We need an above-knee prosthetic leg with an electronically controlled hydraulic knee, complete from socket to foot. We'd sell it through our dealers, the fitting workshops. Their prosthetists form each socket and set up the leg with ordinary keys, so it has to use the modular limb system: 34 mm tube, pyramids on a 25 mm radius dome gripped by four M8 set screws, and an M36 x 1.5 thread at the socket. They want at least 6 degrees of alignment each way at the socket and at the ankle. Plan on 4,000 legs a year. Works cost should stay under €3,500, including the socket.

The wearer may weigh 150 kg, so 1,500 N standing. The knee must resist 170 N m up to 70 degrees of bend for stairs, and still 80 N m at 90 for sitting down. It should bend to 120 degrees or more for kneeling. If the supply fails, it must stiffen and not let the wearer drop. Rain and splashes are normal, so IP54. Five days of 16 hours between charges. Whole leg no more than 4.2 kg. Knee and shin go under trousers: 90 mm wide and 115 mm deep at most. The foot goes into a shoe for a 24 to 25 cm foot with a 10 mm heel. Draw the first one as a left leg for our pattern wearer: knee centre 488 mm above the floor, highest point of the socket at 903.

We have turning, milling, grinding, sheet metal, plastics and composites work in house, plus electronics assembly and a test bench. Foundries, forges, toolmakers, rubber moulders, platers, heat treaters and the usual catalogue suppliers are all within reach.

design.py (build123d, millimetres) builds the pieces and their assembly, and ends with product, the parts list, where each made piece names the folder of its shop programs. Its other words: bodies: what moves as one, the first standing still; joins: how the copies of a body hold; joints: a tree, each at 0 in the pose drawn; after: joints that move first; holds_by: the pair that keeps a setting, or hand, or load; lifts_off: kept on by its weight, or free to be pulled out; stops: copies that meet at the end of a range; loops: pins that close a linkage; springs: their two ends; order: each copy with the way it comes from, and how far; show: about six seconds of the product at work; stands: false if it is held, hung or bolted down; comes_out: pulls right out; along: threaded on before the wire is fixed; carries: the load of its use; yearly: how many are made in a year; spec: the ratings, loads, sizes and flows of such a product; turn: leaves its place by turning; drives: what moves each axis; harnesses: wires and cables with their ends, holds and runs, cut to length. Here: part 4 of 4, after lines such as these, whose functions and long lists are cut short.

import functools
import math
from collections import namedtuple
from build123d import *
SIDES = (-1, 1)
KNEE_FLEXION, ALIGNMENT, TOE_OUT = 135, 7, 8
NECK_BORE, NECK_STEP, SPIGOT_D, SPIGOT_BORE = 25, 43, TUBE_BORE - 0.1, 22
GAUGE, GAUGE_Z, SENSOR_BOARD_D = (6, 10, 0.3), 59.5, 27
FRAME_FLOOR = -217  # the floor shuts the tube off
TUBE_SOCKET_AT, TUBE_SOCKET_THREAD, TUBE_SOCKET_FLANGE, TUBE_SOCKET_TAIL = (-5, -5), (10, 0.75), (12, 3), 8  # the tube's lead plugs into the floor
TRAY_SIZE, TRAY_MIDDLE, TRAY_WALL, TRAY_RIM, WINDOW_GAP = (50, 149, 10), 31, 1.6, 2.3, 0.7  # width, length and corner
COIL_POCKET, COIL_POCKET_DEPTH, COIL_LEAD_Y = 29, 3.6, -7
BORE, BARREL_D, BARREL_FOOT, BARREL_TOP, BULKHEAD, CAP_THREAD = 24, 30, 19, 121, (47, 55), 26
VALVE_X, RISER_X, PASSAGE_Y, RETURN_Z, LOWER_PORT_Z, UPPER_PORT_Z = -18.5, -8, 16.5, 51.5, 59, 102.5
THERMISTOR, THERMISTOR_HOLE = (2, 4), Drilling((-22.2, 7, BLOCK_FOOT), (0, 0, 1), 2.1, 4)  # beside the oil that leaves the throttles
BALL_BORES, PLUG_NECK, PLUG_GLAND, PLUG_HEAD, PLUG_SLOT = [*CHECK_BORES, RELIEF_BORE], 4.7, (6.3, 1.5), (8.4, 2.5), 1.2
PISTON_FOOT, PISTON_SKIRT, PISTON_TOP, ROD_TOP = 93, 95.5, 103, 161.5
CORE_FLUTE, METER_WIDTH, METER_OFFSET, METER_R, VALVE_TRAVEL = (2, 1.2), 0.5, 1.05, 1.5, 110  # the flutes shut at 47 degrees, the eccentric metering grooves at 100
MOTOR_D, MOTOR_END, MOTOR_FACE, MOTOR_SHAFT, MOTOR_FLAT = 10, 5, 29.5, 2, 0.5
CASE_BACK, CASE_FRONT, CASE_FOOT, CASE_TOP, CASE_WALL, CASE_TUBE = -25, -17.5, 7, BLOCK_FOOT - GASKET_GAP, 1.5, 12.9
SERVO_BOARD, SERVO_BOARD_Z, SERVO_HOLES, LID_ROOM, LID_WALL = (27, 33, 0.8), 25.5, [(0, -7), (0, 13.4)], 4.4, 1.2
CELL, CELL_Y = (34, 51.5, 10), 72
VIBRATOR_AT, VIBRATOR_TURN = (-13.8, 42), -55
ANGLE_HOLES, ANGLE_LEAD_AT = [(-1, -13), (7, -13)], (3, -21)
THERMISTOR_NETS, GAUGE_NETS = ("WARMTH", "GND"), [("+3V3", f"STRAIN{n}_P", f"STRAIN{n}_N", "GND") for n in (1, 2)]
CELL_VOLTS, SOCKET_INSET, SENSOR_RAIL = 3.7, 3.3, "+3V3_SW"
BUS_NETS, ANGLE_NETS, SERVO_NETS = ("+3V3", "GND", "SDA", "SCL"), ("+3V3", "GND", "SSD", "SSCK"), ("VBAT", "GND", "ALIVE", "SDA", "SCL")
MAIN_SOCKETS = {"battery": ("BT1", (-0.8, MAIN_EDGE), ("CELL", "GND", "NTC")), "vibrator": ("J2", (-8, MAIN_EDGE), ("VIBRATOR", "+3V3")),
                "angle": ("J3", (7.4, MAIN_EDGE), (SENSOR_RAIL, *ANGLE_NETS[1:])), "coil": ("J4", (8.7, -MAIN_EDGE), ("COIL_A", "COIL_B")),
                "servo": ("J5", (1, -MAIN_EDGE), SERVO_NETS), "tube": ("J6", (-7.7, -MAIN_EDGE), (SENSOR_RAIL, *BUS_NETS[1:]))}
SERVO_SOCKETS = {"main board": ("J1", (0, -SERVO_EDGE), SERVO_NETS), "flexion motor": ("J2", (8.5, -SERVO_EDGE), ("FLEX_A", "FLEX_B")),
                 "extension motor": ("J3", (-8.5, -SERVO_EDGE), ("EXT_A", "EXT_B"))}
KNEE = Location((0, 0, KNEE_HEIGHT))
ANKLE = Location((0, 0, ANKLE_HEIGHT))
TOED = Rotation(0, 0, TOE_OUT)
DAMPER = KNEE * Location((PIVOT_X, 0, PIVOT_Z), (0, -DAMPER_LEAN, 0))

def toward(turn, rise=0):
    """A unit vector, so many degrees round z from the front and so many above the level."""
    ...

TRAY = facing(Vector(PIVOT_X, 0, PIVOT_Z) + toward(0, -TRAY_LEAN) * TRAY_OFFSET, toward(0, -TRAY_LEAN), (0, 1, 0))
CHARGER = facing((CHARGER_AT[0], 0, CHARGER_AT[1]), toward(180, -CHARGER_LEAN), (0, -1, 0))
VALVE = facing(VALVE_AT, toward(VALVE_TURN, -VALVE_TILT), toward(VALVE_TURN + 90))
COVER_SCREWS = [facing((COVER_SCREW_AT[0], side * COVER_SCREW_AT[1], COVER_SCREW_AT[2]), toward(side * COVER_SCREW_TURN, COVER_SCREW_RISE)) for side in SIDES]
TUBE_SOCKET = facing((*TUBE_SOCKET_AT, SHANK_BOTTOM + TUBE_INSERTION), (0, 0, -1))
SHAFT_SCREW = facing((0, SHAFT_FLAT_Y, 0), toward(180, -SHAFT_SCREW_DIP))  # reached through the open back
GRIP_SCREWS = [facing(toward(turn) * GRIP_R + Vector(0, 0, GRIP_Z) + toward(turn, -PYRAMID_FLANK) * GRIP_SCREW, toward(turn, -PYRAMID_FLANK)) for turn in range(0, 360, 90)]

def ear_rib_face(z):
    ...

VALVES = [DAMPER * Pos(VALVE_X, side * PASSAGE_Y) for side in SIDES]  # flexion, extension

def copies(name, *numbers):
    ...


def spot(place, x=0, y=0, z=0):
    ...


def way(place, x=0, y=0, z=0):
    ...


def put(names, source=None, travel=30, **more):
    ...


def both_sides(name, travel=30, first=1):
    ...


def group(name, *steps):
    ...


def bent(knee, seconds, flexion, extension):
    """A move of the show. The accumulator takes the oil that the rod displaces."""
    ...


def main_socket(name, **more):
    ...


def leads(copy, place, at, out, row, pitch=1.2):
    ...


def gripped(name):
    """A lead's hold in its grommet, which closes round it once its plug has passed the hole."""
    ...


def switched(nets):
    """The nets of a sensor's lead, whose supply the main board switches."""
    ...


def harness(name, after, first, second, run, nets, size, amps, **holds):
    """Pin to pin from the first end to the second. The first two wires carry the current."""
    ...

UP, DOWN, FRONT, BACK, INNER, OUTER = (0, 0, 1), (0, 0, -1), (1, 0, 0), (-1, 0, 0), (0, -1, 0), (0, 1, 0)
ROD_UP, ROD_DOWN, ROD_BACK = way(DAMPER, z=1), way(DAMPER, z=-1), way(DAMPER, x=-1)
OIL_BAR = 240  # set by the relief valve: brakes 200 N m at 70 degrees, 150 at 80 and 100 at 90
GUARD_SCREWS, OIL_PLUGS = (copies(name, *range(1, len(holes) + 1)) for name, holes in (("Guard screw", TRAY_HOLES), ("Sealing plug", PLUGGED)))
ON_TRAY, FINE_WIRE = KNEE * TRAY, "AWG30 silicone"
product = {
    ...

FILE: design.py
    # VBAT, 3.7 V and 1 A through the fuse, from the cell (battery lead): the servo board (servo lead), whose two bridges give each gearmotor 0.2 A,
    #   0.4 A at its peak (motor leads), and whose Hall sensors read the valves. It also reads the oil's warmth (thermistor lead):
    #   from 70 C the knee warns, and from 80 C it keeps its safe setting until it has cooled.
    # +3V3, 0.6 A from the main board's regulator: controller, inertial sensor, beeper and vibration motor (its lead).
    # +3V3_SW, behind the main board's load switch: knee angle sensor (angle lead), and the tube's converter (floor lead, socket in the floor, tube lead)
    #   with its two strain gauges (gauge leads). The servo board has a like switch for its Hall sensors and the thermistor.
    # Both switches open when the leg has lain still and unloaded for 2 s, and the inertial sensor's interrupt closes them again. 6 hours a day at 45 mA
    #   and 18 at 1 mA take 290 mAh: the cell lasts five days with a quarter to spare.
    # VRECT from the charging coil (coil lead): a Qi receiver, which sets the charger's power by messages and charges the cell with 0.3 A.
    # There is no stop button: on a fault, a flat cell or a broken servo lead the servo board sets a high, safe flexion resistance and opens the extension valve.
    #   Its supercapacitor holds 0.4 J for that; both valves take 0.15 J.
    "harnesses": [
        harness("Battery lead", "Board screw-1", main_socket("battery"),
                leads("Battery-1", ON_TRAY, (-7, CELL_Y - CELL[1] / 2, TRAY_WALL + CELL[2] / 2), (0, -1, 0), (-1, 0, 0)), [22], MAIN_SOCKETS["battery"][2], "AWG28 silicone", 0.6),
        harness("Vibrator lead", "Board screw-1", main_socket("vibrator"),
                leads("Vibration motor-1", ON_TRAY * Location((*VIBRATOR_AT, TRAY_WALL), (0, 0, VIBRATOR_TURN)), (4, 0, 1.5), (1, 0, 0), (0, -1, 0)), [12],
                MAIN_SOCKETS["vibrator"][2], FINE_WIRE, 0.08),
        harness("Angle lead", "Board screw-1", main_socket("angle"), {"board": "Angle board-1", "ref": "J1"},
                [16, "tray", 75, spot(ON_TRAY, 20, 46, -9), spot(ON_TRAY, 29, 70, -16), "wall", 27, "ear", 23], switched(ANGLE_NETS), FINE_WIRE, 0.015, tray=gripped("angle"),
                **{name: {"by": "glue", "on": "Frame-1", "at": spot(KNEE, ANGLE_LEAD_AT[0], ear_rib_face(z) - 1.2, z), "along": UP} for name, z in (("wall", -68), ("ear", -40))}),
        harness("Coil lead", "Board screw-1", main_socket("coil"),
                leads("Charging coil-1", KNEE * CHARGER, (0, COIL_LEAD_Y, COIL_POCKET_DEPTH - 1.2), (0, 0, -1), (1, 0, 0)), [14, "tray", 52], MAIN_SOCKETS["coil"][2],
                "AWG28 silicone", 0.35, tray=gripped("coil")),
        harness("Servo lead", "Servo board-1", main_socket("servo", after="Board screw-1"), {"board": "Servo board-1", "ref": "J1"},
                [14, "tray", 62, spot(KNEE, -22, 0, -197), "cap", 15], SERVO_NETS, FINE_WIRE, 0.4, tray=gripped("servo"), cap=gripped("cap")),
        harness("Floor lead", "Board screw-1", main_socket("tube"), leads("Tube socket-1", KNEE * TUBE_SOCKET, (0, 0, -TUBE_SOCKET_TAIL), (0, 0, -1), (0, 1, 0)),
                [14, "tray", 24], switched(BUS_NETS), FINE_WIRE, 0.01, tray=gripped("tube")),
        # Its slack lies coiled in the tube, which can be drawn 80 mm clear of the knee to pull the plug.
        harness("Tube lead", "Sensor board-1",
                {"on": "Tube socket-1", "by": "M8 4", "at": spot(KNEE * TUBE_SOCKET, z=TUBE_SOCKET_FLANGE[1]), "out": DOWN, "row": FRONT, "after": "@knee"},
                {"board": "Sensor board-1", "ref": "J1"},
                [210, *[spot(KNEE, *toward(-90 * k) * 9 + Vector(0, 0, FRAME_FLOOR - 38 - 5 * k)) for k in range(2, 15)]], BUS_NETS, "AWG28 silicone", 0.01),
        harness("Thermistor lead", "Servo board-1", {"board": "Servo board-1", "ref": "J4", "keyed": "the only socket on the board's back"},
                leads("Oil thermistor-1", DAMPER, THERMISTOR_HOLE.at, (0, 0, -1), (0, 1, 0), 0.8),
                [54, *[spot(DAMPER, -20, THERMISTOR_HOLE.at[1], z) for z in (CASE_FOOT, SERVO_BOARD_Z)]], THERMISTOR_NETS, "AWG32 PTFE", 0.001),
        *[harness(f"{name.capitalize()} lead", "Servo board-1", {"board": "Servo board-1", "ref": SERVO_SOCKETS[name][0], "keyed": "each motor reaches only its own socket"},
                  leads(f"Gearmotor-{n}", VALVES[n - 1], (0, 0, MOTOR_END), (0, 0, -1), (0, -1, 0), 2), [22], SERVO_SOCKETS[name][2], FINE_WIRE, 0.2)
          for n, name in ((1, "flexion motor"), (2, "extension motor"))],
        *[harness(f"Gauge lead {n}", "Sensor board-1", {"board": "Sensor board-1", "ref": f"J{n + 1}", "out": DOWN},
                  leads(f"Strain gauge-{n}", TOED * ANKLE, (side * (NECK_BORE / 2 - 0.7), 0, GAUGE_Z + GAUGE[1] / 2 - 1), (-0.3 * side, 0, 1), (0, 1, 0)), [50],
                  GAUGE_NETS[n - 1], "AWG32 PTFE", 0.004) for n, side in enumerate(SIDES, 1)],
    ],
    "order": [
        group("foot springs", put("Keel-1"), put("Foot adapter-1", UP), put(copies("Ankle bolt", 1, 2), DOWN), put("Heel wedge-1", DOWN, 50),
              put("Sole spring-1", DOWN), put(copies("Toe bolt", 1, 2, 3), DOWN), put(copies("Toe nut", 1, 2, 3), UP)),
        group("sensing tube", put("Sensor neck-1"), put(copies("Strain gauge", 1, 2), DOWN, 50), put("Sensor board-1", UP), put("Neck plug-1", DOWN),
              put("Tube ring-1", UP, 40), put("Tube-1", UP, 40)),
        *[group(f"valve {n}", put(f"Valve sleeve-{n}"), put([f"Sleeve seal-{n}", f"Stem seal-{n}"], ROD_UP), put(f"Valve core-{n}", ROD_UP, 40),
                put(f"Coupler-{n}", ROD_DOWN), put(f"Valve magnet-{n}", ROD_DOWN)) for n in (1, 2)],
        group("valve drives", put("Servo case-1"), *[put([f"Gearmotor-{n}", f"Gearmotor shaft-{n}"], ROD_DOWN, 40) for n in (1, 2)],
              put(copies("Motor screw", 1, 2, 3, 4), ROD_UP)),
        *[group(f"plug {n}", put(f"Valve plug-{n}"), put(f"Plug seal-{n}", hole.along)) for n, hole in enumerate(BALL_BORES, 1)],
        group("accumulator", put("Accumulator piston-1"), put("Bore seal-1", ROD_UP)),
        group("piston", put("Piston-1"), put("Piston seal-1", ROD_DOWN), put("Piston washer-1", ROD_UP)),
        group("rod guide", put("Guide cap-1"), put("Rod seal-1", ROD_DOWN), put("Guide bush-1", ROD_DOWN), put("Wiper-1", ROD_UP),
              put("Back-up ring-1", ROD_DOWN), put("Guide seal-1", ROD_DOWN)),
        group("base", put("Damper base-1"), *both_sides("Pin bush"), put("Lock ring-1", ROD_UP)),
        group("rod", put("Piston rod-1"), put("Pin bush-3", OUTER), put("@rod guide", ROD_DOWN, 50), put("@piston", ROD_DOWN)),
        group("damper", put("Cylinder-1"), put("@valve 1", ROD_DOWN, 60), put("@valve 2", ROD_DOWN, 60),
              *both_sides("Sealing plug"), *both_sides("Sealing plug", first=3), put(copies("Sealing plug", 5, 6, 7), ROD_BACK), put("Fill valve-1", ROD_BACK),
              *both_sides("Check ball"), *both_sides("Check spring"), *both_sides("Ball stop"), put("@plug 1", INNER), put("@plug 2", OUTER),
              *[put(name, OUTER, 40) for name in ("Relief ball-1", "Relief spring-1", "@plug 3")],
              put("@accumulator", ROD_DOWN, 40), put("Accumulator spring-1", ROD_DOWN, 40), put("@base", ROD_DOWN), put("@rod", ROD_UP, 50),
              put(copies("Port screw", 1, 2), ROD_UP),  # after filling and bleeding
              put("Oil thermistor-1", ROD_DOWN, 50), put("Case gasket-1", ROD_DOWN, 70), put("@valve drives", ROD_DOWN, 70), put(copies("Button screw", 1, 2), ROD_BACK),
              put("Servo board-1", ROD_BACK), put("Lid gasket-1", ROD_BACK), put("Servo lid-1", ROD_BACK), put(copies("Lid screw", 1, 2), ROD_BACK),
              put("Servo cap-1", ROD_DOWN), put("Grommet-5", ROD_DOWN)),
        group("head", put("Knee head-1"), put(copies("Flexion stop", 1, 2), DOWN), put("@damper", BACK, 40), put("Rod pin-1", OUTER, 50),
              put("Pin screw-1", BACK)),
        group("shaft", put("Knee shaft-1"), put("Magnet cup-1", OUTER), put("Angle magnet-1", OUTER)),
        *[group(f"thrust ring {n}", put(f"Thrust washer-{n}"), put(f"Bearing seal-{n}", OUTER)) for n in (1, 2)],
        group("receiver", put("Charging receiver-1"), put(["Charging coil-1", "Charger magnet-1"], way(CHARGER, z=-1))),
        group("tray", put("Electronics tray-1"), put(["Battery-1", "Vibration motor-1", "Tray gasket-1"], way(TRAY, z=1))),
        group("knee", put("Frame-1"), put("Tube clamp-1", DOWN, 40),
              *[put([f"Needle bearing cup-{n}", f"Needle bearing needles-{n}"], side) for n, side in ((1, INNER), (2, OUTER))],
              put("Tube socket-1", DOWN, 60), put(copies("Extension bumper", 1, 2), UP), put("@head", path=[[0, 0, 54], [-110, 0, 0]]),
              put("@thrust ring 1", BACK, 60), put("@thrust ring 2", BACK, 60), put("@shaft", INNER, 80), put("Shaft screw-1", way(SHAFT_SCREW, z=1)), put("Bearing plug-1", INNER),
              put(copies("Pivot washer", 1, 2), FRONT, 60), put("Pivot pin-1", INNER, 70), put("Pin screw-2", FRONT, 50),
              put("Sensor window-1", OUTER), put("Cable bush-1", OUTER), put("Cable bush-2", way(CHARGER, z=1)),
              put("Angle board-1", OUTER), put(copies("Angle board screw", 1, 2), OUTER),
              put("@receiver", way(CHARGER, z=1)), put(copies("Receiver screw", 1, 2), way(CHARGER, z=1)),
              put("@tray", way(TRAY, z=1), 50), put("Main board-1", way(TRAY, z=1)),
              put(copies("Board screw", 1, 2, 3, 4), way(TRAY, z=1)), put(copies("Grommet", 1, 2, 3, 4), way(TRAY, z=1)),
              put("Knee cover-1", FRONT, 70), *[put(f"Button screw-{n}", way(place, z=1)) for n, place in zip((3, 4), COVER_SCREWS)], *both_sides("Axis cap")),
        group("valve body", put("Suction valve housing-1"), put(["Housing seal-1", "Insert seal-1"], way(VALVE, z=1))),
        group("valve insert", put("Suction valve insert-1"), put("Umbrella valve-1", way(VALVE, z=1))),
        group("socket", put("Outer socket-1"), put("Anchor-1", UP, 400), put("Socket receiver-1", DOWN), put("Anchor screw-1", OUTER), put("Inner socket-1", UP, 400),
              put("@valve body", path=[way(VALVE, z=-50), [0, 0, 350]]), put("Suction valve ring-1", way(VALVE, z=1)), put("@valve insert", way(VALVE, z=1))),
        *[group(f"cap {n}", put(f"Pivot cap-{n}"), put(f"Cap ring-{n}", side)) for n, side in ((1, OUTER), (2, INNER))],
        put("@foot springs"), put("@sensing tube", UP, 40),
        *[put(f"Ankle screw-{n + 1}", way(TOED * place, z=1), 18) for n, place in enumerate(GRIP_SCREWS)],
        put("Foot shell-1", DOWN, 90),  # pulled on like a shoe, once the key has set the ankle
        put("@knee", UP, 60), put("Clamp screw-1", OUTER), put("Battery guard-1", way(TRAY, z=1)), put(GUARD_SCREWS, way(TRAY, z=1)),
        put("Shin cover-1", FRONT, 80), put("@cap 1", INNER), put("@cap 2", OUTER),
        put("@socket", UP), *[put(f"Alignment screw-{n + 1}", way(place, z=1), 16) for n, place in enumerate(GRIP_SCREWS)],
    ],
    "show": [bent(0, 0.3, 84, 55), bent(17, 0.4, 84, 55), bent(0, 0.5, 30, 0), bent(65, 0.7, 30, 0), bent(0, 0.7, 80, 55),
             bent(90, 1.3, 84, 0), bent(KNEE_FLEXION, 0.7, 0, 0), bent(0, 1.5, 0, 0)],
    "stands": False,  # in use it hangs on the wearer's limb; only when straight does it stand by itself
    "carries": [{"on": ["Outer socket-1"], "newtons": 1500}],  # a wearer of 150 kg; the soft inner socket only lines it
    "spec": {"size": [None, None, 903], "grams": 3300, "volts": CELL_VOLTS, "ip": 54, "run_hours": 80,  # the mass is an estimate, summed from the modules; five days of 16 hours
             "loads": [{"on": "Anchor-1", "newtons": 1500, "way": DOWN}, {"in": "Cylinder-1", "bar": OIL_BAR},
                       {"on": "Pivot pin-1", "newtons": round(OIL_BAR / 10 * math.pi * BORE ** 2 / 4, -2), "way": ROD_DOWN}],
             "flows": [{"of": "hydraulic oil", "bar": OIL_BAR, "in": spot(DAMPER, y=y, z=z), "out": spot(DAMPER, z=BULKHEAD[0] - 1),
                        "open": {valve: 0}, "shut": {valve: VALVE_TRAVEL}, "bore": 1}
                       for valve, y, z in (("flexion valve", 0, LOWER_PORT_Z), ("extension valve", BORE / 3, PISTON_TOP + 1))]},
}
